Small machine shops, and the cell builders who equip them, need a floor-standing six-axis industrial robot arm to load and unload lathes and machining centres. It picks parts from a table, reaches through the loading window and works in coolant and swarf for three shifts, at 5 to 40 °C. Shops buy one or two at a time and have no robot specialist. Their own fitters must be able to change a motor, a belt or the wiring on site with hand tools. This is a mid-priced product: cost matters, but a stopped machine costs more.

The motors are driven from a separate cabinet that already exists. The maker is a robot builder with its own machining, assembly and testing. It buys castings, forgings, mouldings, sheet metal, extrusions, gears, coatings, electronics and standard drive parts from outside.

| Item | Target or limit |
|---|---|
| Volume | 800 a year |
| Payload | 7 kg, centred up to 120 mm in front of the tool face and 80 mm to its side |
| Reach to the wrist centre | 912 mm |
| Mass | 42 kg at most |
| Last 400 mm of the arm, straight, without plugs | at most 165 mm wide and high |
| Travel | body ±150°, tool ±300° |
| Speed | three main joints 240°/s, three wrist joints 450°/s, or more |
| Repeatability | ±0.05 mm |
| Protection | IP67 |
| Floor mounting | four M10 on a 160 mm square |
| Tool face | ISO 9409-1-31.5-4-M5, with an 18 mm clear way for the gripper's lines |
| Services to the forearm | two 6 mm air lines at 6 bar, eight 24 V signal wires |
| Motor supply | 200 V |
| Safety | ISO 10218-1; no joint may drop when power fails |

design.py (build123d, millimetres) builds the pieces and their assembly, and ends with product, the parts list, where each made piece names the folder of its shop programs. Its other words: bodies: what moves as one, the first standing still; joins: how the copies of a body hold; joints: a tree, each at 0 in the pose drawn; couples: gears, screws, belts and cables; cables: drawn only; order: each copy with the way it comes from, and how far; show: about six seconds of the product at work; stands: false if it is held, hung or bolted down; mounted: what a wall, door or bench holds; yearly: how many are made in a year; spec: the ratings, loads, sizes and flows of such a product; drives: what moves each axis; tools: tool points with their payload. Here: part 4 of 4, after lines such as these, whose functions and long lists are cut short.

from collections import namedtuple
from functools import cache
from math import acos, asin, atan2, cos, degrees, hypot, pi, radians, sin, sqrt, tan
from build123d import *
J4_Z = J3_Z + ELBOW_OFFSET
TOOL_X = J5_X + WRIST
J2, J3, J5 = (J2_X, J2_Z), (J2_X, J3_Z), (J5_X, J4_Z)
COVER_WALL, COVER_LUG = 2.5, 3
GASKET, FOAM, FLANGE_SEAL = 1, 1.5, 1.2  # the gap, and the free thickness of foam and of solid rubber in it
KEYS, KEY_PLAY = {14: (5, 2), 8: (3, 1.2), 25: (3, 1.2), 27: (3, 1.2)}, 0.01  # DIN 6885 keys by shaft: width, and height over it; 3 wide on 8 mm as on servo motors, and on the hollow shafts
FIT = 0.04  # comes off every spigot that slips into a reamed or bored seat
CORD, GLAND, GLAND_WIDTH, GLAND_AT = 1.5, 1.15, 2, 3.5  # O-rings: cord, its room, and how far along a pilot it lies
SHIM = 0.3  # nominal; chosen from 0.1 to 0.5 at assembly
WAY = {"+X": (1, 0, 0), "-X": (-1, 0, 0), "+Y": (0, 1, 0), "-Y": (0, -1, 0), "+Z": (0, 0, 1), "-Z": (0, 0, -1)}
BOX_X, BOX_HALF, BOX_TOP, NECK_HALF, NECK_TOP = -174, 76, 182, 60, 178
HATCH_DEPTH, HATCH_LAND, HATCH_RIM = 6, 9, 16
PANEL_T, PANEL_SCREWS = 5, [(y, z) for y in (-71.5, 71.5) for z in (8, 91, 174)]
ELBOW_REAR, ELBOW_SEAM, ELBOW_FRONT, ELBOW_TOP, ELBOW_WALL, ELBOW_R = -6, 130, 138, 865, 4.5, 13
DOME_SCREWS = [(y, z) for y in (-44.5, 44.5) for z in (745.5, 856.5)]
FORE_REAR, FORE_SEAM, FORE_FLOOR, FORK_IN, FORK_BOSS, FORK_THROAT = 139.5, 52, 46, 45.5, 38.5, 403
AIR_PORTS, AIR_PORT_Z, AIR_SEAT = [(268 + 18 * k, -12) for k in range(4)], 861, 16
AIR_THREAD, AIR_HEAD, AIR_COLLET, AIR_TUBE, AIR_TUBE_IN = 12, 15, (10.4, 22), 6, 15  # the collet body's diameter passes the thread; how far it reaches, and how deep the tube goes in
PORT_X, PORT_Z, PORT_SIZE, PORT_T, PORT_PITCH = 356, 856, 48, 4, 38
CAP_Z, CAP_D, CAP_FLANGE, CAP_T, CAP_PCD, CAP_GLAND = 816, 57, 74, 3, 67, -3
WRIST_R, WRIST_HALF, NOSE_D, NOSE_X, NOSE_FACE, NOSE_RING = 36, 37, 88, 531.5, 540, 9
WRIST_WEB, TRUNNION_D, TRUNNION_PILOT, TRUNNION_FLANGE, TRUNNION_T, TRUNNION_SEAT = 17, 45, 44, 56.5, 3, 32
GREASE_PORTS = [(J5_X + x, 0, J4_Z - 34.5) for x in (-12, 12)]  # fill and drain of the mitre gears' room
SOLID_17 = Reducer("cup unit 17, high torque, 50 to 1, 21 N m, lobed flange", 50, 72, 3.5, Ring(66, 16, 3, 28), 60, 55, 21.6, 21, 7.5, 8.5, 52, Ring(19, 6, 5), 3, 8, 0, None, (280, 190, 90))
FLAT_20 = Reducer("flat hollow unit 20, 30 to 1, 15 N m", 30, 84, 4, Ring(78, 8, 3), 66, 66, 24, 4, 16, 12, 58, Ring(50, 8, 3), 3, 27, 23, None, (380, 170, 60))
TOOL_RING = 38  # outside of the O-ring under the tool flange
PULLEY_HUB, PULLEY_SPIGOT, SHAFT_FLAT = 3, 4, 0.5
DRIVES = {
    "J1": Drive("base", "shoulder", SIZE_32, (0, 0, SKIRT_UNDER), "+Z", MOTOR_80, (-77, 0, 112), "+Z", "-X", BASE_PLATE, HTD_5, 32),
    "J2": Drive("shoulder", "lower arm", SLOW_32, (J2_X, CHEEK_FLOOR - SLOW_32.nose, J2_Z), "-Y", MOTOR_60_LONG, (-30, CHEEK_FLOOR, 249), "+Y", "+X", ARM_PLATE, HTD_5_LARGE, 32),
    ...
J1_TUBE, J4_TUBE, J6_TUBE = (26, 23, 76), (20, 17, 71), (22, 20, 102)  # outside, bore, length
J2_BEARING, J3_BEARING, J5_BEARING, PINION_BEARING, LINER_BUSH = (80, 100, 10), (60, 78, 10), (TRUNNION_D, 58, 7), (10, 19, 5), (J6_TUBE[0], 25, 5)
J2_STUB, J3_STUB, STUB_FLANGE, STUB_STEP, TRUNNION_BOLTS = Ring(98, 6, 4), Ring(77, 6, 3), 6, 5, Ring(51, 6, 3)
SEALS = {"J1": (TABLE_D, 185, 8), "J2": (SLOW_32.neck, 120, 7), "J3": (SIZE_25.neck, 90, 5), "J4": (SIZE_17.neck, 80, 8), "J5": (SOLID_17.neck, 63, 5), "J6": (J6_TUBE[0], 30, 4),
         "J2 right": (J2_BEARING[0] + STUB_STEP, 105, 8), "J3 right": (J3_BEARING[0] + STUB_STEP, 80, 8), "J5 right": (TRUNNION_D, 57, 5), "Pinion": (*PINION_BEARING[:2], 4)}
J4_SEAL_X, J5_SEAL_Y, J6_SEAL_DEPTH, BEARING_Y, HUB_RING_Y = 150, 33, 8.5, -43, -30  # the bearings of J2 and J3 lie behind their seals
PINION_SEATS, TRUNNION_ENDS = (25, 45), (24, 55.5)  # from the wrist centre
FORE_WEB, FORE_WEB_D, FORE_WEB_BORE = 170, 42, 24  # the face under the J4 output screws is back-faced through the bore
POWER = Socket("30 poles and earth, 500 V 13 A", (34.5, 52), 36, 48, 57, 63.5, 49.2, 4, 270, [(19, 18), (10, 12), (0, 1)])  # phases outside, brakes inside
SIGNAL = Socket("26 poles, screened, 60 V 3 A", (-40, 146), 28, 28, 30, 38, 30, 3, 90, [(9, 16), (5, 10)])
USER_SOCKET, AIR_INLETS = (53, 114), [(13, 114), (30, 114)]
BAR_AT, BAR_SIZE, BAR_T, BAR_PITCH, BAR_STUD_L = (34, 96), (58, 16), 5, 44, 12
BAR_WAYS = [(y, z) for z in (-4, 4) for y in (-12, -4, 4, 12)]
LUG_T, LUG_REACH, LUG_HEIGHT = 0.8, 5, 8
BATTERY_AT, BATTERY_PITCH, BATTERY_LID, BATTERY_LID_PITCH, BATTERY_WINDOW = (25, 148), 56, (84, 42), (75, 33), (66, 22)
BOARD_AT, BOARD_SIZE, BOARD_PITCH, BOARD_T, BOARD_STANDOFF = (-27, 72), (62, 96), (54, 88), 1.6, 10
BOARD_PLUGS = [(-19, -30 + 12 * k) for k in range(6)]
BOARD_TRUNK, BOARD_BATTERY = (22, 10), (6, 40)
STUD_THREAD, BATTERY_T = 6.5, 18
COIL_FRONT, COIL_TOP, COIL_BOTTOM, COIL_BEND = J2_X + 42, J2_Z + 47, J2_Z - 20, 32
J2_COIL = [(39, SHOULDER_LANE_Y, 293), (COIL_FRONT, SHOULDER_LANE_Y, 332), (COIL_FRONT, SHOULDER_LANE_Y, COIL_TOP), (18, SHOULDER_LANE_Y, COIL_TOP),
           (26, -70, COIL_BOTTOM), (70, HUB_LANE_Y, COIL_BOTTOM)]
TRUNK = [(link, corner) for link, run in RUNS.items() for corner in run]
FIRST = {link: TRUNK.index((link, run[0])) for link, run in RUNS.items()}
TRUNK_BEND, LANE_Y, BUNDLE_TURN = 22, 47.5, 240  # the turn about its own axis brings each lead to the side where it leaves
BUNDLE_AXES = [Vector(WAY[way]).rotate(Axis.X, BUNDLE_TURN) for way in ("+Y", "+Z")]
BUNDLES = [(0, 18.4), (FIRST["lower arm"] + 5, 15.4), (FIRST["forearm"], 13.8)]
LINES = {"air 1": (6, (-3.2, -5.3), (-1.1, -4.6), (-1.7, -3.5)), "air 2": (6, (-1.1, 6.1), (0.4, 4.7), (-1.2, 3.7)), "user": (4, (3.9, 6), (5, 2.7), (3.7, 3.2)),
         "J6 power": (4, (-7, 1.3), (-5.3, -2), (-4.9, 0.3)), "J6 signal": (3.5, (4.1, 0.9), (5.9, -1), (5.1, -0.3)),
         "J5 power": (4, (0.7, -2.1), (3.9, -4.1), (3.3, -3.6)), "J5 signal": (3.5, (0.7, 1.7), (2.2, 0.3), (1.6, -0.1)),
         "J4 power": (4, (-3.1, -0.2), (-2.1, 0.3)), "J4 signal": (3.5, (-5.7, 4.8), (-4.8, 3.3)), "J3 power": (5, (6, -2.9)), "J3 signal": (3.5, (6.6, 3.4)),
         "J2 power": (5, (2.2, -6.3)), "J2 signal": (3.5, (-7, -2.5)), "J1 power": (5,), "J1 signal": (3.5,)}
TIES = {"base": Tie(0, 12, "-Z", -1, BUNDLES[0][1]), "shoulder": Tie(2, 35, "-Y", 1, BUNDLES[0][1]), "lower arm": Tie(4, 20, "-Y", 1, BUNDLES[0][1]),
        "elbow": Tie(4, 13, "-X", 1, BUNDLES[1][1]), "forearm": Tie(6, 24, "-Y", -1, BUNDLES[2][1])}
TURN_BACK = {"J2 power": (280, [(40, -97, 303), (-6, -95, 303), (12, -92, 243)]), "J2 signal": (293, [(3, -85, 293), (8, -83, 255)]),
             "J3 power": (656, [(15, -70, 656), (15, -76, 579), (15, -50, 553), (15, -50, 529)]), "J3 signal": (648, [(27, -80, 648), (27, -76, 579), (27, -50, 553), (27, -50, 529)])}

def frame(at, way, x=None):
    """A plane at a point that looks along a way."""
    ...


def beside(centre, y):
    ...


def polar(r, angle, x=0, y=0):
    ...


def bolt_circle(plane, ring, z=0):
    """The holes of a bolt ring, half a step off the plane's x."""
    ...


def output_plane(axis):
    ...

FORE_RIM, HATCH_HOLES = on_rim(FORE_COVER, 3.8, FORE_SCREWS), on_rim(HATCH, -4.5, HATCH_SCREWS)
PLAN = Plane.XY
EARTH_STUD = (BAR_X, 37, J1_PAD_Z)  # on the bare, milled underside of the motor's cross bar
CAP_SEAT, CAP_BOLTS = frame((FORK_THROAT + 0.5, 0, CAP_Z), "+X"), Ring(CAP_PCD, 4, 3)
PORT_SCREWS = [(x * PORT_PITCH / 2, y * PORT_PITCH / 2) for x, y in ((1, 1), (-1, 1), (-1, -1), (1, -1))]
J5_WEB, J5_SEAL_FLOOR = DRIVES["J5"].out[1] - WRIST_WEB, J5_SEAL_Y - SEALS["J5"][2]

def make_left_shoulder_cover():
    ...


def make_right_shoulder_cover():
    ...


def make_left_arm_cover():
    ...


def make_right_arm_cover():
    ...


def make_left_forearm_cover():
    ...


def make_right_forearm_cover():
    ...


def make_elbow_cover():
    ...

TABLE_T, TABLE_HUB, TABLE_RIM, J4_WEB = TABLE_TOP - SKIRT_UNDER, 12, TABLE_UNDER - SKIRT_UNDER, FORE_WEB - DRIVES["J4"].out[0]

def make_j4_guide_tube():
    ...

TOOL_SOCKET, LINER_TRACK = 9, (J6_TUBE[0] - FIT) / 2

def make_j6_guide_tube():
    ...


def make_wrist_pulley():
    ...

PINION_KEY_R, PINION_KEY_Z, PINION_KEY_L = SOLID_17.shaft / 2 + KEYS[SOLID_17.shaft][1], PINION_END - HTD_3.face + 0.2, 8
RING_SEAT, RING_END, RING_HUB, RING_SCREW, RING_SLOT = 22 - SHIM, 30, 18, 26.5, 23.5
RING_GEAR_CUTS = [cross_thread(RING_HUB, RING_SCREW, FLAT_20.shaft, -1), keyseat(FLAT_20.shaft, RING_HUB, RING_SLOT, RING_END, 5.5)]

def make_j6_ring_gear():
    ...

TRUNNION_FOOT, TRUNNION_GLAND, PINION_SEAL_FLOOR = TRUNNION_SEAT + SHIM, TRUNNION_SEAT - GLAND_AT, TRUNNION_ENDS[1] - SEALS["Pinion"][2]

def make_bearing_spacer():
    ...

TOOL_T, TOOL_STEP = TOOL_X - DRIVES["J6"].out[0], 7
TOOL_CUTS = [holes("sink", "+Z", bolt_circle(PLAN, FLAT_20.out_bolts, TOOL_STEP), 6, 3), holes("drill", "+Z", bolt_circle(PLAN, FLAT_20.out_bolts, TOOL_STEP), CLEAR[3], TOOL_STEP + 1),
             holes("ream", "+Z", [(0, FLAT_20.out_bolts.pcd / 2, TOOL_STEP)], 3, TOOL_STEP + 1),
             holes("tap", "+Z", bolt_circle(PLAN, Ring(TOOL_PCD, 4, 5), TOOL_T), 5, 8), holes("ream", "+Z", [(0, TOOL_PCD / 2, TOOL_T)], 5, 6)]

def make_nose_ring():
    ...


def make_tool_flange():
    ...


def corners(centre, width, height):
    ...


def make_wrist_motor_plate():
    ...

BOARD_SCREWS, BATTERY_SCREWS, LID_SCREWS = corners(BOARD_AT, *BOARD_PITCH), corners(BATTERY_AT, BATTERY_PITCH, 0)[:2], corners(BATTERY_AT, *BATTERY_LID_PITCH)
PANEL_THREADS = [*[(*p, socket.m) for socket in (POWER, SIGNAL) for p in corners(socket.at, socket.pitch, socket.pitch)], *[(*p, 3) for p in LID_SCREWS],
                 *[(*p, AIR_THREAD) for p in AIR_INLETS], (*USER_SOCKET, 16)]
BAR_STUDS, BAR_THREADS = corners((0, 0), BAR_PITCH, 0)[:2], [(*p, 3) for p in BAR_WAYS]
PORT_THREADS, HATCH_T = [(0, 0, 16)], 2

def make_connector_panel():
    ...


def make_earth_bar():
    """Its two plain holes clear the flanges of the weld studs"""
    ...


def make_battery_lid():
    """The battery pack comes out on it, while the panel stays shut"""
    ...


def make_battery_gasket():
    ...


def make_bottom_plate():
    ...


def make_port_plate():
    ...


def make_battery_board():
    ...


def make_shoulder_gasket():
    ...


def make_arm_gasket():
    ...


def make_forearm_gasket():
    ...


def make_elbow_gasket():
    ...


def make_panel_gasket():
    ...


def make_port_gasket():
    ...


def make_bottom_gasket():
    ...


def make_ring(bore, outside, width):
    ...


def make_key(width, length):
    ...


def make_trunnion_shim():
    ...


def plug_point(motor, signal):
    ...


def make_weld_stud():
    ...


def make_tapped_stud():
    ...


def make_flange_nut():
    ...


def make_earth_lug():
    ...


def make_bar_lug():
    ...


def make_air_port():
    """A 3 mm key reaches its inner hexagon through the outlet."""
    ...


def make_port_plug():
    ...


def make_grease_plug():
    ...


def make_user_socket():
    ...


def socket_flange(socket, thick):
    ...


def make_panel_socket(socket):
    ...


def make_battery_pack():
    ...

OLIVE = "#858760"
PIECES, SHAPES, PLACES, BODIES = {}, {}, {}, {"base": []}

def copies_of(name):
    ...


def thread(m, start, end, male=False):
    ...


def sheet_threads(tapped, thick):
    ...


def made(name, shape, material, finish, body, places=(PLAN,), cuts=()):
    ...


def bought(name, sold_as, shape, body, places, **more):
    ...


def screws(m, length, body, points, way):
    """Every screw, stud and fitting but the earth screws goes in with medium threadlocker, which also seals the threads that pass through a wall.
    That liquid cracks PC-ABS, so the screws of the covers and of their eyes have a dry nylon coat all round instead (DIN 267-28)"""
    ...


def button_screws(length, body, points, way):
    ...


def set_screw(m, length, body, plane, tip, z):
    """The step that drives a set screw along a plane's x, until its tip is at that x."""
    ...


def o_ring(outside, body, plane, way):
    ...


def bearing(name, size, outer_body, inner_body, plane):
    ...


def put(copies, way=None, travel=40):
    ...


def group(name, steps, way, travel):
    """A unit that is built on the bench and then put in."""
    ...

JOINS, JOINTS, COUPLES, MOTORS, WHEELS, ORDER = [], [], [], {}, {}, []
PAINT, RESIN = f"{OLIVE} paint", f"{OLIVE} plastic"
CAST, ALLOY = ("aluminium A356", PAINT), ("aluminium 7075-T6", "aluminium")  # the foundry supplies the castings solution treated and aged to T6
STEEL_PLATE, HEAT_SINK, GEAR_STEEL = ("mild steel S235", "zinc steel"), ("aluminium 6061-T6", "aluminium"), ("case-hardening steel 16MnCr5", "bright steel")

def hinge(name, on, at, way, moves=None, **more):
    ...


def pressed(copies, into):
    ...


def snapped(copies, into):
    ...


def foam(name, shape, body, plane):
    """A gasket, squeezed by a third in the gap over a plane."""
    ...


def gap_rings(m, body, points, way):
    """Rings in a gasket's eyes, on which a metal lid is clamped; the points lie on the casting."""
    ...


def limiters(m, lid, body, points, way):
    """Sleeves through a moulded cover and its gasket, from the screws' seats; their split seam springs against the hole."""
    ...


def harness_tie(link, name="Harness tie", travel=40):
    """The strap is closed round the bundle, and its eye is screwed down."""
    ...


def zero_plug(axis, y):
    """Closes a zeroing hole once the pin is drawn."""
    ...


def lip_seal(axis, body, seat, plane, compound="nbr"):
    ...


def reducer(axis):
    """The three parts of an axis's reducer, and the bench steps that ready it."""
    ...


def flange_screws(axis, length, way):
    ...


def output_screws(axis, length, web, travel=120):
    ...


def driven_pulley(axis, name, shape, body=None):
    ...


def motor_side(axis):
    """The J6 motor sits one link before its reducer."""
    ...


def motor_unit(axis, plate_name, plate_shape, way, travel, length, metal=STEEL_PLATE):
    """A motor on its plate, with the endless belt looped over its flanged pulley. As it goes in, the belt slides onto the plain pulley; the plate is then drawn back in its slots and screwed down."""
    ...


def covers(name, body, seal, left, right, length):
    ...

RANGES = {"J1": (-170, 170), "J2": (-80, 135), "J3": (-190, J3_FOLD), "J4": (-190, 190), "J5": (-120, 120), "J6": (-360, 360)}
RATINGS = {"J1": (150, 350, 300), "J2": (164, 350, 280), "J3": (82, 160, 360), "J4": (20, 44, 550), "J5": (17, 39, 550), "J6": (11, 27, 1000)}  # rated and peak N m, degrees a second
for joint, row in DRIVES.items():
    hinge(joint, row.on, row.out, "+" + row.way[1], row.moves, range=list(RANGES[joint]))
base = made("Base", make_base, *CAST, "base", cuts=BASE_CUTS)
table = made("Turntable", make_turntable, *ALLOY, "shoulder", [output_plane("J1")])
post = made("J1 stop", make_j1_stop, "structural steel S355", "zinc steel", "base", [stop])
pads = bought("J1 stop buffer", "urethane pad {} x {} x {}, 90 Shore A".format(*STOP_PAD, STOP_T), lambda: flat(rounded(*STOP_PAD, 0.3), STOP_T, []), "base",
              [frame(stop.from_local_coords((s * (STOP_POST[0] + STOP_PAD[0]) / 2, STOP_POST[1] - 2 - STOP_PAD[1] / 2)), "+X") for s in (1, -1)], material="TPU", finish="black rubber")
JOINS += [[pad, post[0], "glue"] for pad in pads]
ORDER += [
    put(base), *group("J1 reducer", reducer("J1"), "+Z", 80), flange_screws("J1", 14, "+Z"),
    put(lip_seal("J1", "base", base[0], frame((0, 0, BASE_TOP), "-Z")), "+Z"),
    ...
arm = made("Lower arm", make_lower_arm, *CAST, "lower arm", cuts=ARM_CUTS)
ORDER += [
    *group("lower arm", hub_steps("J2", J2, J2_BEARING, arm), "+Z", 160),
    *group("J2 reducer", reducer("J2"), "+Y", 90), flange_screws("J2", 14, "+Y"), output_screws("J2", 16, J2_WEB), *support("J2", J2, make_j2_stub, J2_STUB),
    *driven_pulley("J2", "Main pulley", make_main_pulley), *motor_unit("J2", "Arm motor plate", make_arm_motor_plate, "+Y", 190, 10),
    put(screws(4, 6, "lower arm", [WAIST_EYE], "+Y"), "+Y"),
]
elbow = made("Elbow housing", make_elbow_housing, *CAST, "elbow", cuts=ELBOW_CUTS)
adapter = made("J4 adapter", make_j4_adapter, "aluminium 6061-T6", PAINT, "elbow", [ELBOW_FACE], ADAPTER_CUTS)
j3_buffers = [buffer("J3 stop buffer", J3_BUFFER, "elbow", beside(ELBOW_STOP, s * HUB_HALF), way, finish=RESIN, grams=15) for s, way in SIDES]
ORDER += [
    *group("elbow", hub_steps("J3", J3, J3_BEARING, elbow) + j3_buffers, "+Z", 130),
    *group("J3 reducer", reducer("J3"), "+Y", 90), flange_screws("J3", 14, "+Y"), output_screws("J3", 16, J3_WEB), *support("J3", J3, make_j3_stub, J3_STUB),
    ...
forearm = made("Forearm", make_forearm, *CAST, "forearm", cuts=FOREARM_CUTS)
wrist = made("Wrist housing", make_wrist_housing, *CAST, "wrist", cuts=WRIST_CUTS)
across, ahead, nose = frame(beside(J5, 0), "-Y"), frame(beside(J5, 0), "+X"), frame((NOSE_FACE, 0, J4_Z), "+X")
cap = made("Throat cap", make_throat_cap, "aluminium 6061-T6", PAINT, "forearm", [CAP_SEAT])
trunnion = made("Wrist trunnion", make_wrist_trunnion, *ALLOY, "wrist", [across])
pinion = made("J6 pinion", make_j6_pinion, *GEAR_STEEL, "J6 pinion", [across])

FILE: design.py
ring_gear = made("J6 ring gear", make_j6_ring_gear, *GEAR_STEEL, "J6 input", [ahead], RING_GEAR_CUTS)
flange = made("Tool flange", make_tool_flange, "steel C45", f"{OLIVE} zinc steel", "flange", [output_plane("J6")], TOOL_CUTS)
liner = made("J6 guide tube", make_j6_guide_tube, "stainless steel 304", "stainless steel", "flange", [output_plane("J6").offset(TOOL_SOCKET - J6_TUBE[2])])
j5_rings = bearing("J5 bearing", J5_BEARING, "forearm", "wrist", across.offset(FORE_SEAM - J5_BEARING[2]))
near, far = [bearing("Pinion bearing", PINION_BEARING, "wrist", "J6 pinion", across.offset(z)) for z in PINION_SEATS]
pressed(j5_rings[:1], forearm[0])
pressed([near[1], far[1]], pinion[0])
pressed(liner, flange[0])
JOINS += [[ring, trunnion[0], "glue"] for ring in (near[0], far[0])]
spacer = made("Bearing spacer", make_bearing_spacer, *ALLOY, "J6 pinion", [across.offset(PINION_SEATS[0] + PINION_BEARING[2])])
key_width = KEYS[SOLID_17.shaft][0]
key = bought("Pinion key", f"parallel key {key_width} x {key_width} x {PINION_KEY_L}, round ends", lambda: make_key(key_width, PINION_KEY_L), "J6 pinion",
             [Plane(across.from_local_coords((PINION_KEY_R - key_width, 0, PINION_KEY_Z)), x_dir=across.z_dir, z_dir=across.x_dir)], material="steel", finish="bright steel")
SHIM_STEEL = dict(material="stainless steel", finish="stainless steel")
trunnion_shim = bought("Trunnion shim", f"flange shim {TRUNNION_PILOT} x {TRUNNION_FLANGE} x {SHIM}, six holes", make_trunnion_shim, "wrist", [across.offset(TRUNNION_SEAT)], **SHIM_STEEL)
gear_shim = bought("Ring gear shim", f"shim ring {FLAT_20.bore} x {FLAT_20.shaft} x {SHIM}", lambda: make_ring(FLAT_20.bore, FLAT_20.shaft - FIT, SHIM), "J6 input", [ahead.offset(RING_SEAT)], **SHIM_STEEL)
bush = pressed(bought("Liner bush", "wrapped plain bush {} x {} x {}, PTFE lined".format(*LINER_BUSH), lambda: make_ring(LINER_BUSH[0] + FIT, *LINER_BUSH[1:]), "wrist", [ahead.offset(J6_SEAL_DEPTH - WRIST_R)],
                      material="bronze", finish="bronze"), wrist[0])
j6_reducer = reducer("J6")
# The mitre gears are lapped as a pair after hardening, phosphated, shimmed to their backlash, and run in 15 ml of NLGI 00 gear grease
# Bending J5 also turns the pinion against the wrist, and the flange by a thirtieth of that; the J6 motor makes up for it
hinge("J6 pinion", "wrist", across.offset(PINION_SEATS[0]).origin, "+Y")
COUPLES.append({"follows": "J6 pinion", "drive": "J6 input", "ratio": 1, "between": [pinion[0], ring_gear[0]]})
port = frame((PORT_X, 0, PORT_Z), "+Z")
port_plate = made("Port plate", make_port_plate, "aluminium 5052-H32", PAINT, "forearm", [port], sheet_threads(PORT_THREADS, PORT_T))
port_heads = [port.from_local_coords((*p, PORT_T)) for p in PORT_SCREWS]
AIR_PORT = dict(material="brass", finish="nickel", threads=[thread(AIR_THREAD, (0, 0, 0), (0, 0, -8), True)])


def air_ports(body, places):
    return bought("Air port", f"screw-in bulkhead fitting M{AIR_THREAD}x1 with inner hexagon, push-in for {AIR_TUBE} mm tube, M5 outlet", make_air_port, body, places, **AIR_PORT)


def user_socket(body, place):
    return bought("User socket", "panel socket M12, 12 poles, 30 V 1.5 A, thread M16x1.5", make_user_socket, body, [place], material="brass", finish="nickel", grams=20, threads=[thread(16, (0, 0, 0), (0, 0, -6), True)])


ORDER += [
    *group("forearm", [put(forearm), put(lip_seal("J4", "forearm", forearm[0], frame((J4_SEAL_X, 0, J4_Z), "+X")), "-X")], "+X", 40), output_screws("J4", 14, J4_WEB, 380),
    put(snapped(made("J4 guide tube", make_j4_guide_tube, "acetal (POM)", "white plastic", "forearm", [frame((FORE_WEB, 0, J4_Z), "+X")]), forearm[0]), "+X", 440),
    *group("throat cap", [put(cap), o_ring(CAP_D, "forearm", CAP_SEAT.offset(CAP_GLAND), "-X")], "+X", 140), put(screws(3, 8, "forearm", bolt_circle(CAP_SEAT, CAP_BOLTS, CAP_T), "+X"), "+X"),
    *group("wrist", [put(wrist), put(lip_seal("J5", "wrist", wrist[0], frame(beside(J5, J5_SEAL_Y), "-Y")), "+Y"), put(bush, "-X"),
                     put(lip_seal("J6", "wrist", wrist[0], ahead.offset(J6_SEAL_DEPTH - WRIST_R - SEALS["J6"][2])), "-X")], "+X", 100),
    *group("J5 reducer", reducer("J5"), "+Y", 50), flange_screws("J5", 10, "+Y"), output_screws("J5", 16, J5_WEB),
    # The bearings are pressed onto the pinion by their inner rings; the trunnion then slips over them.
    *group("pinion cartridge", [put(pinion), put(near, "-Y", 50), put(spacer, "-Y"), put(far, "-Y"), put(trunnion, "-Y", 50), put(trunnion_shim, "+Y"),
                                o_ring(TRUNNION_PILOT, "wrist", across.offset(TRUNNION_GLAND), "+Y"),
                                put(lip_seal("Pinion", "wrist", trunnion[0], frame(beside(J5, -TRUNNION_ENDS[1]), "+Y"), "fkm"), "-Y")], "-Y", 60),
    put(screws(3, 8, "wrist", bolt_circle(across, TRUNNION_BOLTS, TRUNNION_FOOT + TRUNNION_T), "-Y"), "-Y"),
    put(lip_seal("J5 right", "forearm", forearm[0], across.offset(FORK_BOSS + 1)), "-Y"), put(j5_rings, "-Y"), zero_plug("J5", -FORE_SEAM), put(key, "+X", 10),
    *group("J6 reducer", [*j6_reducer, put(gear_shim, "-X"), put(ring_gear, "-X"), set_screw(3, 4, "J6 input", ahead, SHAFT_FLAT - FLAT_20.shaft / 2, RING_SCREW)], "+X", 60),
    put(made("Nose ring", make_nose_ring, "aluminium 6061-T6", PAINT, "wrist", [nose]), "+X"), put(screws(3, 12, "wrist", bolt_circle(nose, FLAT_20.bolts, NOSE_RING - 3), "+X"), "+X"),
    o_ring(TOOL_RING, "flange", output_plane("J6").offset(-GLAND / 2), "+X"), *group("flange", [put(flange), put(liner, "-X")], "+X", 110), output_screws("J6", 10, TOOL_STEP - 3),
    put(bought("Grease plug", "screw plug M5 with a bonded seal", make_grease_plug, "wrist", [frame(p, "-Z") for p in GREASE_PORTS], material="brass", finish="nickel",
               threads=[thread(5, (0, 0, 0), (0, 0, -6), True)]), "-Z"),
    *driven_pulley("J5", "Wrist pulley", make_wrist_pulley), *motor_unit("J5", "Wrist motor plate", make_wrist_motor_plate, "+Y", 120, 8),
    *driven_pulley("J6", "Wrist pulley", make_wrist_pulley, "J6 pinion"), *motor_unit("J6", "Wrist motor plate", make_wrist_motor_plate, "-Y", 120, 8),
    put(foam("Port gasket", make_port_gasket, "forearm", port.offset(-GASKET)), "+Z"), gap_rings(3, "forearm", [port.from_local_coords((*p, -GASKET)) for p in PORT_SCREWS], "+Z"), put(port_plate, "+Z"),
    put(screws(3, 10, "forearm", port_heads, "+Z") + user_socket("forearm", port.offset(PORT_T))
        + air_ports("forearm", [frame((*p, AIR_PORT_Z), "+Z") for p in AIR_PORTS[:2]])
        + bought("Port plug", f"screw plug M{AIR_THREAD}x1", make_port_plug, "forearm", [frame((*p, AIR_PORT_Z), "+Z") for p in AIR_PORTS[2:]], **AIR_PORT), "+Z"),
]

# ---------------------------------------------------------------- panel and covers
PANEL_IN, PANEL_OUT = BOX_X - GASKET, BOX_X - GASKET - PANEL_T
BOARD_X = PANEL_IN + BOARD_STANDOFF
LID_IN = PANEL_OUT - GASKET
PACK_X = LID_IN + BOARD_STANDOFF
STUD_METAL, TINNED = dict(material="aluminium 5052", finish="aluminium"), dict(material="copper", finish="tin")


def panel_socket(name, seal, socket, grams):
    return [put(bought(seal, f"flange gasket for shell {socket.shell}, nbr", lambda: socket_flange(socket, FLANGE_SEAL), "base", [frame((PANEL_OUT + (FLANGE_SEAL - GASKET) / 2, *socket.at), "-X")],
                       material="rubber", finish="black rubber"), "-X"),
            put(bought(name, f"circular flange socket, shell {socket.shell}, {socket.name}", lambda: make_panel_socket(socket), "base", [frame((PANEL_OUT - GASKET, *socket.at), "-X")],
                       material="aluminium", finish="dark grey paint", grams=grams), "-X"),
            put(screws(socket.m, 8, "base", [(PANEL_OUT - GASKET - 3, *p) for p in corners(socket.at, socket.pitch, socket.pitch)], "-X"), "-X")]


def welded(copies, plate):
    """Capacitor discharge studs on a plate's inner face, which leave its outside unbroken"""
    JOINS.extend([copy, plate[0], "weld"] for copy in copies)
    return put(copies, "+X")


def tapped_studs(plate, x, points):
    return welded(bought("Tapped weld stud", f"weld stud ISO 13918 IT M3 x {BOARD_STANDOFF}, AlMg3", make_tapped_stud, "base", [frame((x, *p), "+X") for p in points],
                         threads=[thread(3, (0, 0, BOARD_STANDOFF), (0, 0, BOARD_STANDOFF - STUD_THREAD))], **STUD_METAL), plate)


panel = made("Connector panel", make_connector_panel, "aluminium 5052-H32", PAINT, "base", [frame((PANEL_OUT, 0, 0), "+X")], sheet_threads(PANEL_THREADS, PANEL_T))
bottom = made("Bottom plate", make_bottom_plate, "aluminium 5052-H32", "aluminium", "base", [PLAN.offset(HATCH_DEPTH - GASKET - HATCH_T)])
panel_heads, bottom_heads = [(PANEL_OUT, *p) for p in PANEL_SCREWS], [(*p, HATCH_DEPTH - GASKET - HATCH_T) for p in HATCH_HOLES]
lid = made("Battery lid", make_battery_lid, "aluminium 5052-H32", PAINT, "base", [frame((LID_IN - PANEL_T, 0, 0), "+X")])
# Bar and base lug lie on metal that is masked from the paint. Their screws go in dry, and none of these passes through a wall
earth, bar = frame(EARTH_STUD, "-Z"), frame((PANEL_IN, *BAR_AT), "+X")
bar_studs, bar_lugs = [frame(bar.from_local_coords(p), "+X") for p in BAR_STUDS], [frame(bar.from_local_coords((y, z, BAR_T)), "+X", "+Z" if z > 0 else "-Z") for y, z in BAR_WAYS]

ORDER += [
    # The harness is threaded now. Each tie is reached through the hatch or from under a cover.
    *harness_tie("base", "Large harness tie", 100), *harness_tie("shoulder", "Large harness tie"), *harness_tie("lower arm", "Large harness tie"),
    *harness_tie("elbow"), *harness_tie("forearm", "Small harness tie", 80),
    put(bought("Earth lug", "ring terminal M4 for the earth wire, toothed", make_earth_lug, "base", [earth], **TINNED), "-Z"), put(screws(4, 8, "base", [earth.offset(1).origin], "-Z"), "-Z"),
    put(foam("Panel gasket", make_panel_gasket, "base", frame((PANEL_IN, 0, 0), "+X")), "-X"), gap_rings(4, "base", [(BOX_X, *p) for p in PANEL_SCREWS], "-X"),
    *group("panel", [
        put(panel), tapped_studs(panel, PANEL_IN, BOARD_SCREWS),
        welded(bought("Earth stud", f"weld stud ISO 13918 PT M4 x {BAR_STUD_L}, AlMg3", make_weld_stud, "base", bar_studs, threads=[thread(4, (0, 0, 2), (0, 0, BAR_STUD_L), True)], **STUD_METAL), panel),
        put(made("Earth bar", make_earth_bar, "brass C260", "tin", "base", [bar], sheet_threads(BAR_THREADS, BAR_T)), "+X"),
        put(bought("Flange nut M4", "serrated flange nut M4", make_flange_nut, "base", [stud.offset(BAR_T) for stud in bar_studs], material="steel", finish="zinc steel",
                   threads=[thread(4, (0, 0, 0), (0, 0, 4.6))]), "+X"),
        put(bought("Earth bar lug", "ring terminal M3 for an earth core, bent upright", make_bar_lug, "base", bar_lugs, **TINNED), "+X"),
        put(screws(3, 5, "base", [seat.offset(LUG_T).origin for seat in bar_lugs], "+X"), "+X"),
        *panel_socket("Power socket", "Power socket gasket", POWER, 170), *panel_socket("Signal socket", "Socket gasket", SIGNAL, 60),
        put(user_socket("base", frame((PANEL_OUT, *USER_SOCKET), "-X")) + air_ports("base", [frame((PANEL_OUT, *p), "-X") for p in AIR_INLETS]), "-X"),
        put(made("Battery board", make_battery_board, "FR4", "green plastic", "base", [frame((BOARD_X, *BOARD_AT), "+X")]), "+X"),
        put(screws(3, 6, "base", [(BOARD_X + BOARD_T, *p) for p in BOARD_SCREWS], "+X"), "+X")], "-X", 60),
    put(screws(4, 12, "base", panel_heads, "-X"), "-X"),
    put(foam("Battery gasket", make_battery_gasket, "base", frame((LID_IN, 0, 0), "+X")), "-X"), gap_rings(3, "base", [(PANEL_OUT, *p) for p in LID_SCREWS], "-X"),
    *group("battery", [
        put(lid), tapped_studs(lid, LID_IN, BATTERY_SCREWS),
        put(bought("Battery pack", "lithium battery pack 3.6 V 2 Ah, cased, with a keyed socket", make_battery_pack, "base", [frame((PACK_X, *BATTERY_AT), "+X")], material="ABS", finish="black plastic", grams=30), "+X"),
        put(screws(3, 6, "base", [(PACK_X + 2, *p) for p in BATTERY_SCREWS], "+X"), "+X")], "-X", 60),
    put(screws(3, 10, "base", [(LID_IN - PANEL_T, *p) for p in LID_SCREWS], "-X"), "-X"),
    put(foam("Bottom gasket", make_bottom_gasket, "base", PLAN.offset(HATCH_DEPTH - GASKET)), "-Z"), gap_rings(4, "base", [(*p, HATCH_DEPTH) for p in HATCH_HOLES], "-Z"), put(bottom, "-Z"),
    put(button_screws(8, "base", bottom_heads, "-Z"), "-Z"),
    *covers("shoulder", "shoulder", make_shoulder_gasket, make_left_shoulder_cover, make_right_shoulder_cover, 12),
    *covers("arm", "lower arm", make_arm_gasket, make_left_arm_cover, make_right_arm_cover, 10),
    *covers("forearm", "forearm", make_forearm_gasket, make_left_forearm_cover, make_right_forearm_cover, 10),
]
dome, dome_heads = made("Elbow cover", make_elbow_cover, "PC-ABS", RESIN, "elbow"), [(ELBOW_REAR - GASKET - COVER_LUG, *p) for p in DOME_SCREWS]
ORDER += [put(foam("Elbow gasket", make_elbow_gasket, "elbow", frame((ELBOW_REAR - GASKET, 0, 0), "+X")), "-X"),
          *group("elbow cover", [put(dome), limiters(3, dome, "elbow", dome_heads, "-X")], "-X", 40), put(screws(3, 10, "elbow", dome_heads, "-X"), "-X")]


# ================================================================ harness
# It is threaded line by line from the base before the panel and covers go on. The crimped contacts pass the guide tubes bare, and their plug housings are clipped on afterwards
def in_trunk(line, last):
    """A line's corners (body, point, bend radius) at its place in the bundle."""
    points, axes, route = [Vector(p) for _, p in TRUNK], list(BUNDLE_AXES), []
    for k in range(1, last + 1):
        u, v = LINES[line][sum(k >= first for first, _ in BUNDLES)]
        offset, before, after = axes[0] * u + axes[1] * v, (points[k] - points[k - 1]).normalized(), (points[k + 1] - points[k]).normalized()
        mitre, inward = (before + after).normalized(), after - before * after.dot(before)
        bend = COIL_BEND if TRUNK[k][1] in J2_COIL else TRUNK_BEND
        route.append((TRUNK[k][0], points[k] + offset - before * (offset.dot(mitre) / before.dot(mitre)), bend - offset.dot(inward) / max(inward.length, 0.01)))
        axes = [axis - mitre * (2 * axis.dot(mitre)) for axis in axes]
    return route


def cable(d, finish, start, line=None, last=0, body="base", end=()):
    """A cable from the base, along the bundle up to its corner number last, and on to its plug; its corners are rounded."""
    bend = 3.2 * d
    route = [("base", Vector(p), bend) for p in start] + in_trunk(line, last) + [(body, Vector(p), bend) for p in end]
    ways = [(b[1] - a[1]).normalized() for a, b in zip(route, route[1:])]
    through = [(route[0][0], route[0][1], ways[0])]
    for (on, point, r), before, after in zip(route[1:], ways, ways[1:]):
        reach = max(max(r, bend) * tan(radians(before.get_angle(after)) / 2), 1)
        through += [(on, point - before * reach, before), (on, point + after * reach, after)]
    through.append((route[-1][0], route[-1][1], ways[-1]))
    return {"d": d, "finish": finish, "through": [[on, [round(v, 2) for v in point], [round(v, 3) for v in way]] for on, point, way in through]}


def past_motor(start, z, line, run=12):
    """From the panel along a lane beside the J1 motor to the foot of the bundle; the lines of the right lane cross in front of the motor."""
    lane, (u, v) = LANE_Y if start[1] > 0 else -LANE_Y, LINES[line][1]
    foot = Vector(TRUNK[0][1]) + BUNDLE_AXES[0] * u + BUNDLE_AXES[1] * v
    return [start, (start[0] + run, *start[1:]), (-120, lane, z), (-62 if lane > 0 else -28, lane, z), foot - Vector(12, 0, 0)]


def tie_corner(link):
    """The number of the bundle's last corner before a link's tie."""
    return FIRST[link] + TIES[link].corner


def beyond_tie(line, z, link="forearm"):
    """A line's point at a height on the rising leg that a link's tie holds."""
    k = tie_corner(link)
    corner, leg = in_trunk(line, k)[-1][1], Vector(TRUNK[k + 1][1]) - Vector(TRUNK[k][1])
    return corner + leg * ((z - corner.Z) / leg.Z)


def to_motor(axis, signal, run):
    drive = DRIVES[axis]
    plug = frame(drive.at, drive.motor_way, drive.plugs).from_local_coords(plug_point(drive.motor, signal))
    return [plug + Vector(WAY[drive.plugs]) * run, plug]


def on_board(spot):
    return (BOARD_X + BOARD_T, BOARD_AT[0] + spot[0], BOARD_AT[1] + spot[1])


def branch(axis, line):
    """A motor lead's last corner in the bundle, its further corners, and its straight run into the plug. Those that cross a joint pass their link's tie first."""
    if axis in ("J5", "J6"):
        top = beyond_tie(line, 813)
        return (LAST, [top], 9) if axis == "J5" else (LAST, [top, (top.X - 16, 35, top.Z), (top.X - 16, 35, 778)], 15)
    if line in TURN_BACK:
        link, (z, via) = DRIVES[axis].on, TURN_BACK[line]
        return tie_corner(link), [beyond_tie(line, z, link), *via], {"J2": 18, "J3": 24}[axis]
    return {"J1": (0, [], 11), "J4": (FIRST["elbow"] + 4, [(-8, 0, 818), (-8, 24, 842)], 30)}[axis]


def from_bar(way, d, run, *further):
    """An earth wire from its lug on the bar."""
    barrel = bar_lugs[way].from_local_coords((LUG_REACH, 0, LUG_HEIGHT))
    return cable(d, "yellow plastic", [barrel, barrel + Vector(run, 0, 0), *further])


LAST, SOCKET_BACK = len(TRUNK) - 2, PANEL_OUT - GASKET + 13
EARTH_WAYS = {"J1": 4, "J2": 5, "J3": 6, "J4": 3, "J5": 1, "J6": 0, "socket": 2, "base": 7}
CABLES = []
for number, joint in enumerate(DRIVES):
    pin, header = (SOCKET_BACK, *polar(15, 240 + 60 * number, *POWER.at)), on_board(BOARD_PLUGS[number])
    for signal, start, level, line in ((True, header, header[2], f"{joint} signal"), (False, pin, 36 + 7 * number, f"{joint} power")):
        last, via, run = branch(joint, line)
        lead = past_motor(start, level, line) if last else [start, (start[0] + 11, *start[1:])]
        CABLES.append(cable(LINES[line][0], "green rubber" if signal else "orange rubber", lead, line, last, motor_side(joint).on, via + to_motor(joint, signal != (joint == "J1"), run)))
    # The motor's earth core runs inside that cable's jacket, and leaves it for the bar just behind the socket.
    inside = CABLES[-1]["through"][2:]
    core = from_bar(EARTH_WAYS[joint], 2, 8 + 6 * (EARTH_WAYS[joint] > 3), inside[0][1], inside[1][1])
    CABLES.append({**core, "through": core["through"] + inside[2:]})
CABLES.append(cable(LINES["user"][0], "grey rubber", past_motor((PANEL_OUT + 20, *USER_SOCKET), 99, "user"), "user", LAST, "forearm", [beyond_tie("user", 843), (PORT_X - 7, 0, 843)]))
for inlet, outlet, level, line in zip(AIR_INLETS, AIR_PORTS, (83, 91), ("air 1", "air 2")):
    mouth, home = AIR_PORT_Z - AIR_COLLET[1], AIR_COLLET[1] - AIR_TUBE_IN
    CABLES.append(cable(AIR_TUBE, "blue plastic", past_motor((PANEL_OUT + home, *inlet), level, line, 12 + AIR_TUBE_IN), line, LAST, "forearm",
                        [beyond_tie(line, 807), (*outlet, mouth - 10), (*outlet, AIR_PORT_Z - home)]))
trunk_plug, cell_plug = on_board(BOARD_TRUNK), on_board(BOARD_BATTERY)
lug, earth_pin = earth.from_local_coords((-14, 0, 2)), Vector(SOCKET_BACK, *POWER.at)
CABLES += [cable(6, "black rubber", [(SOCKET_BACK, *SIGNAL.at), (-138, *SIGNAL.at), (-138, *trunk_plug[1:]), trunk_plug]),
           cable(2.5, "black rubber", [(PACK_X + BATTERY_T, *BATTERY_AT), (-112, *BATTERY_AT), (-112, -8, 145), (-150, -8, 140), (-150, *cell_plug[1:]), cell_plug]),
           from_bar(EARTH_WAYS["socket"], 3, 11, earth_pin + Vector(17, 0, 0), earth_pin), from_bar(EARTH_WAYS["base"], 3, 6, lug - Vector(6, 0, 0), lug)]

if __name__ == "__main__":
    assembly = Compound(children=[
        *copies_of("Base"),  # Base
        *copies_of("Turntable"),  # Turntable
        *copies_of("J1 stop"),  # J1 stop
        *copies_of("J1 stop buffer"),  # J1 stop buffer
        *copies_of("J1 reducer housing"),  # J1 reducer housing
        *copies_of("J1 reducer flexspline"),  # J1 reducer flexspline
        *copies_of("J1 reducer wave generator"),  # J1 reducer wave generator
        *copies_of("Diamond pin 5x10"),  # Diamond pin 5x10
        *copies_of("Screw M4x14"),  # Screw M4x14
        *copies_of("J1 lip seal"),  # J1 lip seal
        *copies_of("Screw M8x25"),  # Screw M8x25
        *copies_of("Screw M6x20"),  # Screw M6x20
        *copies_of("O-ring 162x1.5"),  # O-ring 162x1.5
        *copies_of("Main pulley"),  # Main pulley
        *copies_of("Screw M3x16"),  # Screw M3x16
        *copies_of("J1 guide tube"),  # J1 guide tube
        *copies_of("Shoulder"),  # Shoulder
        *copies_of("Screw M5x25"),  # Screw M5x25
        *copies_of("J1 motor stator"),  # J1 motor stator
        *copies_of("J1 motor rotor"),  # J1 motor rotor
        *copies_of("J1 motor brake"),  # J1 motor brake
        *copies_of("J1 motor encoder"),  # J1 motor encoder
        *copies_of("Base motor plate"),  # Base motor plate
        *copies_of("Motor pulley HTD 5M"),  # Motor pulley HTD 5M
        *copies_of("J1 belt"),  # J1 belt
        *copies_of("Screw M5x14"),  # Screw M5x14
        *copies_of("Set screw M4x4"),  # Set screw M4x4
        *copies_of("J2 stop buffer"),  # J2 stop buffer
        *copies_of("Lower arm"),  # Lower arm
        *copies_of("J2 bearing outer ring"),  # J2 bearing outer ring
        *copies_of("J2 bearing inner ring"),  # J2 bearing inner ring
        *copies_of("J2 lip seal"),  # J2 lip seal
        *copies_of("J2 right lip seal"),  # J2 right lip seal
        *copies_of("J2 reducer housing"),  # J2 reducer housing
        *copies_of("J2 reducer flexspline"),  # J2 reducer flexspline
        *copies_of("J2 reducer wave generator"),  # J2 reducer wave generator
        *copies_of("O-ring 102x1.5"),  # O-ring 102x1.5
        *copies_of("Screw M6x16"),  # Screw M6x16
        *copies_of("J2 stub"),  # J2 stub
        *copies_of("O-ring 82x1.5"),  # O-ring 82x1.5
        *copies_of("Screw M4x12"),  # Screw M4x12
        *copies_of("Zeroing plug"),  # Zeroing plug
        *copies_of("J2 motor stator"),  # J2 motor stator
        *copies_of("J2 motor rotor"),  # J2 motor rotor
        *copies_of("J2 motor brake"),  # J2 motor brake
        *copies_of("J2 motor encoder"),  # J2 motor encoder
        *copies_of("Arm motor plate"),  # Arm motor plate
        *copies_of("J2 motor pulley"),  # J2 motor pulley
        *copies_of("J2 belt"),  # J2 belt
        *copies_of("Screw M4x10"),  # Screw M4x10
        *copies_of("Screw M4x6"),  # Screw M4x6
        *copies_of("Elbow housing"),  # Elbow housing
        *copies_of("J4 adapter"),  # J4 adapter
        *copies_of("J3 stop buffer"),  # J3 stop buffer
        *copies_of("J3 bearing outer ring"),  # J3 bearing outer ring
        *copies_of("J3 bearing inner ring"),  # J3 bearing inner ring
        *copies_of("J3 lip seal"),  # J3 lip seal
        *copies_of("J3 right lip seal"),  # J3 right lip seal
        *copies_of("J3 reducer housing"),  # J3 reducer housing
        *copies_of("J3 reducer flexspline"),  # J3 reducer flexspline
        *copies_of("J3 reducer wave generator"),  # J3 reducer wave generator
        *copies_of("Diamond pin 4x10"),  # Diamond pin 4x10
        *copies_of("Dowel 4x10"),  # Dowel 4x10
        *copies_of("O-ring 77x1.5"),  # O-ring 77x1.5
        *copies_of("Screw M3x14"),  # Screw M3x14
        *copies_of("Screw M5x16"),  # Screw M5x16
        *copies_of("J3 stub"),  # J3 stub
        *copies_of("O-ring 62x1.5"),  # O-ring 62x1.5
        *copies_of("Screw M3x12"),  # Screw M3x12
        *copies_of("Elbow pulley"),  # Elbow pulley
        *copies_of("J3 motor stator"),  # J3 motor stator
        *copies_of("J3 motor rotor"),  # J3 motor rotor
        *copies_of("J3 motor brake"),  # J3 motor brake
        *copies_of("J3 motor encoder"),  # J3 motor encoder
        *copies_of("J3 belt"),  # J3 belt
        *copies_of("J4 reducer housing"),  # J4 reducer housing
        *copies_of("J4 reducer flexspline"),  # J4 reducer flexspline
        *copies_of("J4 reducer wave generator"),  # J4 reducer wave generator
        *copies_of("Diamond pin 3x10"),  # Diamond pin 3x10
        *copies_of("Roll pulley"),  # Roll pulley
        *copies_of("Set screw M3x3"),  # Set screw M3x3
        *copies_of("J4 motor block"),  # J4 motor block
        *copies_of("J4 motor stator"),  # J4 motor stator
        *copies_of("J4 motor rotor"),  # J4 motor rotor
        *copies_of("J4 motor brake"),  # J4 motor brake
        *copies_of("J4 motor encoder"),  # J4 motor encoder
        *copies_of("Roll motor plate"),  # Roll motor plate
        *copies_of("Motor pulley HTD 3M"),  # Motor pulley HTD 3M
        *copies_of("J4 belt"),  # J4 belt
        *copies_of("Screw M3x10"),  # Screw M3x10
        *copies_of("Set screw M3x4"),  # Set screw M3x4
        *copies_of("Button screw M4x6"),  # Button screw M4x6
        *copies_of("Forearm"),  # Forearm
        *copies_of("Wrist housing"),  # Wrist housing
        *copies_of("Throat cap"),  # Throat cap
        *copies_of("Wrist trunnion"),  # Wrist trunnion
        *copies_of("J6 pinion"),  # J6 pinion
        *copies_of("J6 ring gear"),  # J6 ring gear
        *copies_of("Tool flange"),  # Tool flange
        *copies_of("J6 guide tube"),  # J6 guide tube
        *copies_of("J5 bearing outer ring"),  # J5 bearing outer ring
        *copies_of("J5 bearing inner ring"),  # J5 bearing inner ring
        *copies_of("Pinion bearing outer ring"),  # Pinion bearing outer ring
        *copies_of("Pinion bearing inner ring"),  # Pinion bearing inner ring
        *copies_of("Bearing spacer"),  # Bearing spacer
        *copies_of("Pinion key"),  # Pinion key
        *copies_of("Trunnion shim"),  # Trunnion shim
        *copies_of("Ring gear shim"),  # Ring gear shim
        *copies_of("Liner bush"),  # Liner bush
        *copies_of("J6 reducer housing"),  # J6 reducer housing
        *copies_of("J6 reducer flexspline"),  # J6 reducer flexspline
        *copies_of("J6 reducer wave generator"),  # J6 reducer wave generator
        *copies_of("O-ring 63x1.5"),  # O-ring 63x1.5
        *copies_of("Port plate"),  # Port plate
        *copies_of("J4 lip seal"),  # J4 lip seal
        *copies_of("J4 guide tube"),  # J4 guide tube
        *copies_of("O-ring 54x1.5"),  # O-ring 54x1.5
        *copies_of("Screw M3x8"),  # Screw M3x8
        *copies_of("J5 lip seal"),  # J5 lip seal
        *copies_of("J6 lip seal"),  # J6 lip seal
        *copies_of("J5 reducer housing"),  # J5 reducer housing
        *copies_of("J5 reducer flexspline"),  # J5 reducer flexspline
        *copies_of("J5 reducer wave generator"),  # J5 reducer wave generator
        *copies_of("O-ring 57x1.5"),  # O-ring 57x1.5
        *copies_of("O-ring 41x1.5"),  # O-ring 41x1.5
        *copies_of("Pinion lip seal"),  # Pinion lip seal
        *copies_of("J5 right lip seal"),  # J5 right lip seal
        *copies_of("Nose ring"),  # Nose ring
        *copies_of("O-ring 35x1.5"),  # O-ring 35x1.5
        *copies_of("Grease plug"),  # Grease plug
        *copies_of("Wrist pulley"),  # Wrist pulley
        *copies_of("Set screw M3x10"),  # Set screw M3x10
        *copies_of("J5 motor stator"),  # J5 motor stator
        *copies_of("J5 motor rotor"),  # J5 motor rotor
        *copies_of("J5 motor brake"),  # J5 motor brake
        *copies_of("J5 motor encoder"),  # J5 motor encoder
        *copies_of("Wrist motor plate"),  # Wrist motor plate
        *copies_of("J5 belt"),  # J5 belt
        *copies_of("J6 motor stator"),  # J6 motor stator
        *copies_of("J6 motor rotor"),  # J6 motor rotor
        *copies_of("J6 motor brake"),  # J6 motor brake
        *copies_of("J6 motor encoder"),  # J6 motor encoder
        *copies_of("J6 belt"),  # J6 belt
        *copies_of("Port gasket"),  # Port gasket
        *copies_of("Gap ring M3"),  # Gap ring M3
        *copies_of("User socket"),  # User socket
        *copies_of("Air port"),  # Air port
        *copies_of("Port plug"),  # Port plug
        *copies_of("Connector panel"),  # Connector panel
        *copies_of("Bottom plate"),  # Bottom plate
        *copies_of("Battery lid"),  # Battery lid
        *copies_of("Large harness tie"),  # Large harness tie
        *copies_of("Screw M4x8"),  # Screw M4x8
        *copies_of("Harness tie"),  # Harness tie
        *copies_of("Small harness tie"),  # Small harness tie
        *copies_of("Earth lug"),  # Earth lug
        *copies_of("Panel gasket"),  # Panel gasket
        *copies_of("Gap ring M4"),  # Gap ring M4
        *copies_of("Tapped weld stud"),  # Tapped weld stud
        *copies_of("Earth stud"),  # Earth stud
        *copies_of("Earth bar"),  # Earth bar
        *copies_of("Flange nut M4"),  # Flange nut M4
        *copies_of("Earth bar lug"),  # Earth bar lug
        *copies_of("Screw M3x5"),  # Screw M3x5
        *copies_of("Power socket gasket"),  # Power socket gasket
        *copies_of("Power socket"),  # Power socket
        *copies_of("Socket gasket"),  # Socket gasket
        *copies_of("Signal socket"),  # Signal socket
        *copies_of("Battery board"),  # Battery board
        *copies_of("Screw M3x6"),  # Screw M3x6
        *copies_of("Battery gasket"),  # Battery gasket
        *copies_of("Battery pack"),  # Battery pack
        *copies_of("Bottom gasket"),  # Bottom gasket
        *copies_of("Button screw M4x8"),  # Button screw M4x8
        *copies_of("Left shoulder cover"),  # Left shoulder cover
        *copies_of("Insert M4"),  # Insert M4
        *copies_of("Shoulder gasket"),  # Shoulder gasket
        *copies_of("Limiter M4x4"),  # Limiter M4x4
        *copies_of("Button screw M4x4"),  # Button screw M4x4
        *copies_of("Right shoulder cover"),  # Right shoulder cover
        *copies_of("Left arm cover"),  # Left arm cover
        *copies_of("Arm gasket"),  # Arm gasket
        *copies_of("Limiter M3x4"),  # Limiter M3x4
        *copies_of("Right arm cover"),  # Right arm cover
        *copies_of("Left forearm cover"),  # Left forearm cover
        *copies_of("Forearm gasket"),  # Forearm gasket
        *copies_of("Right forearm cover"),  # Right forearm cover
        *copies_of("Elbow cover"),  # Elbow cover
        *copies_of("Elbow gasket"),  # Elbow gasket
    ])

product = {
    "name": "Six-axis industrial robot arm, 7 kg, 912 mm reach",
    "yearly": 800,
    "pieces": PIECES,
    "bodies": BODIES,
    "joins": JOINS,
    "joints": JOINTS,
    "couples": COUPLES,
    "drives": [{"joint": joint, "by": MOTORS[joint][0], "rated": rated, "peak": peak, "speed": speed, "brake": True, **({"with": "J5"} if joint == "J6" else {})} for joint, (rated, peak, speed) in RATINGS.items()],
    "tools": [{"on": flange[0], "at": [TOOL_X, 0, J4_Z], "payload_kg": 7}],
    # Rails. All but the battery come from the controller's cabinet, whose two-channel stop circuit cuts the amplifiers and drops the brakes.
    #   200 V three-phase, one amplifier a motor: J1, J2 4 A (12 A peak), J3 2.7 A (8 A), J4 to J6 1.3 A (4 A); power socket, orange cables, with earth.
    #   24 V, 1.8 A in all, one output a brake; power socket, a pair in each orange cable.
    #   5 V, 0.6 A, and one serial input an encoder; signal socket, black trunk cable, battery board, green cables.
    #   3.6 V, under 1 mA, keeps the encoders' turn count; battery pack, black lead, battery board, green cables.
    #   24 V, 1.5 A user signals from the base's socket to the forearm's, grey cable. Air to 6 bar, two blue tubes.
    #   Earth from the power socket's contact to the bar on the panel's studs, and from there to the base's own screw and, as a core of each orange cable, to the six motors;
    #   green and yellow wires. Each motor's case earths its link through its plate.
    "cables": CABLES,
    "order": ORDER,
    "show": [{"move": {"J1": -60, "J2": 35, "J3": 5, "J5": 50}, "seconds": 1.2}, {"move": {"J2": 58, "J3": 2, "J5": 30, "J6": -180}, "seconds": 0.9},
             {"move": {"J2": 10, "J3": 0, "J5": 80}, "seconds": 0.9}, {"move": {"J1": 110, "J2": -15, "J3": 20, "J4": 180, "J5": 45, "J6": 180}, "seconds": 1.6},
             {"move": {"J2": 30, "J3": -30, "J5": 0}, "seconds": 0.9}, {"move": {joint: 0 for joint in RANGES}, "seconds": 1.4}],
    "stands": False,
    "mounted": base,
    "spec": {"grams": 38000, "volts": 200, "ip": 67, "mates": [[flange[0], "PCD 31.5"], [base[0], "holes 160"]]},
}
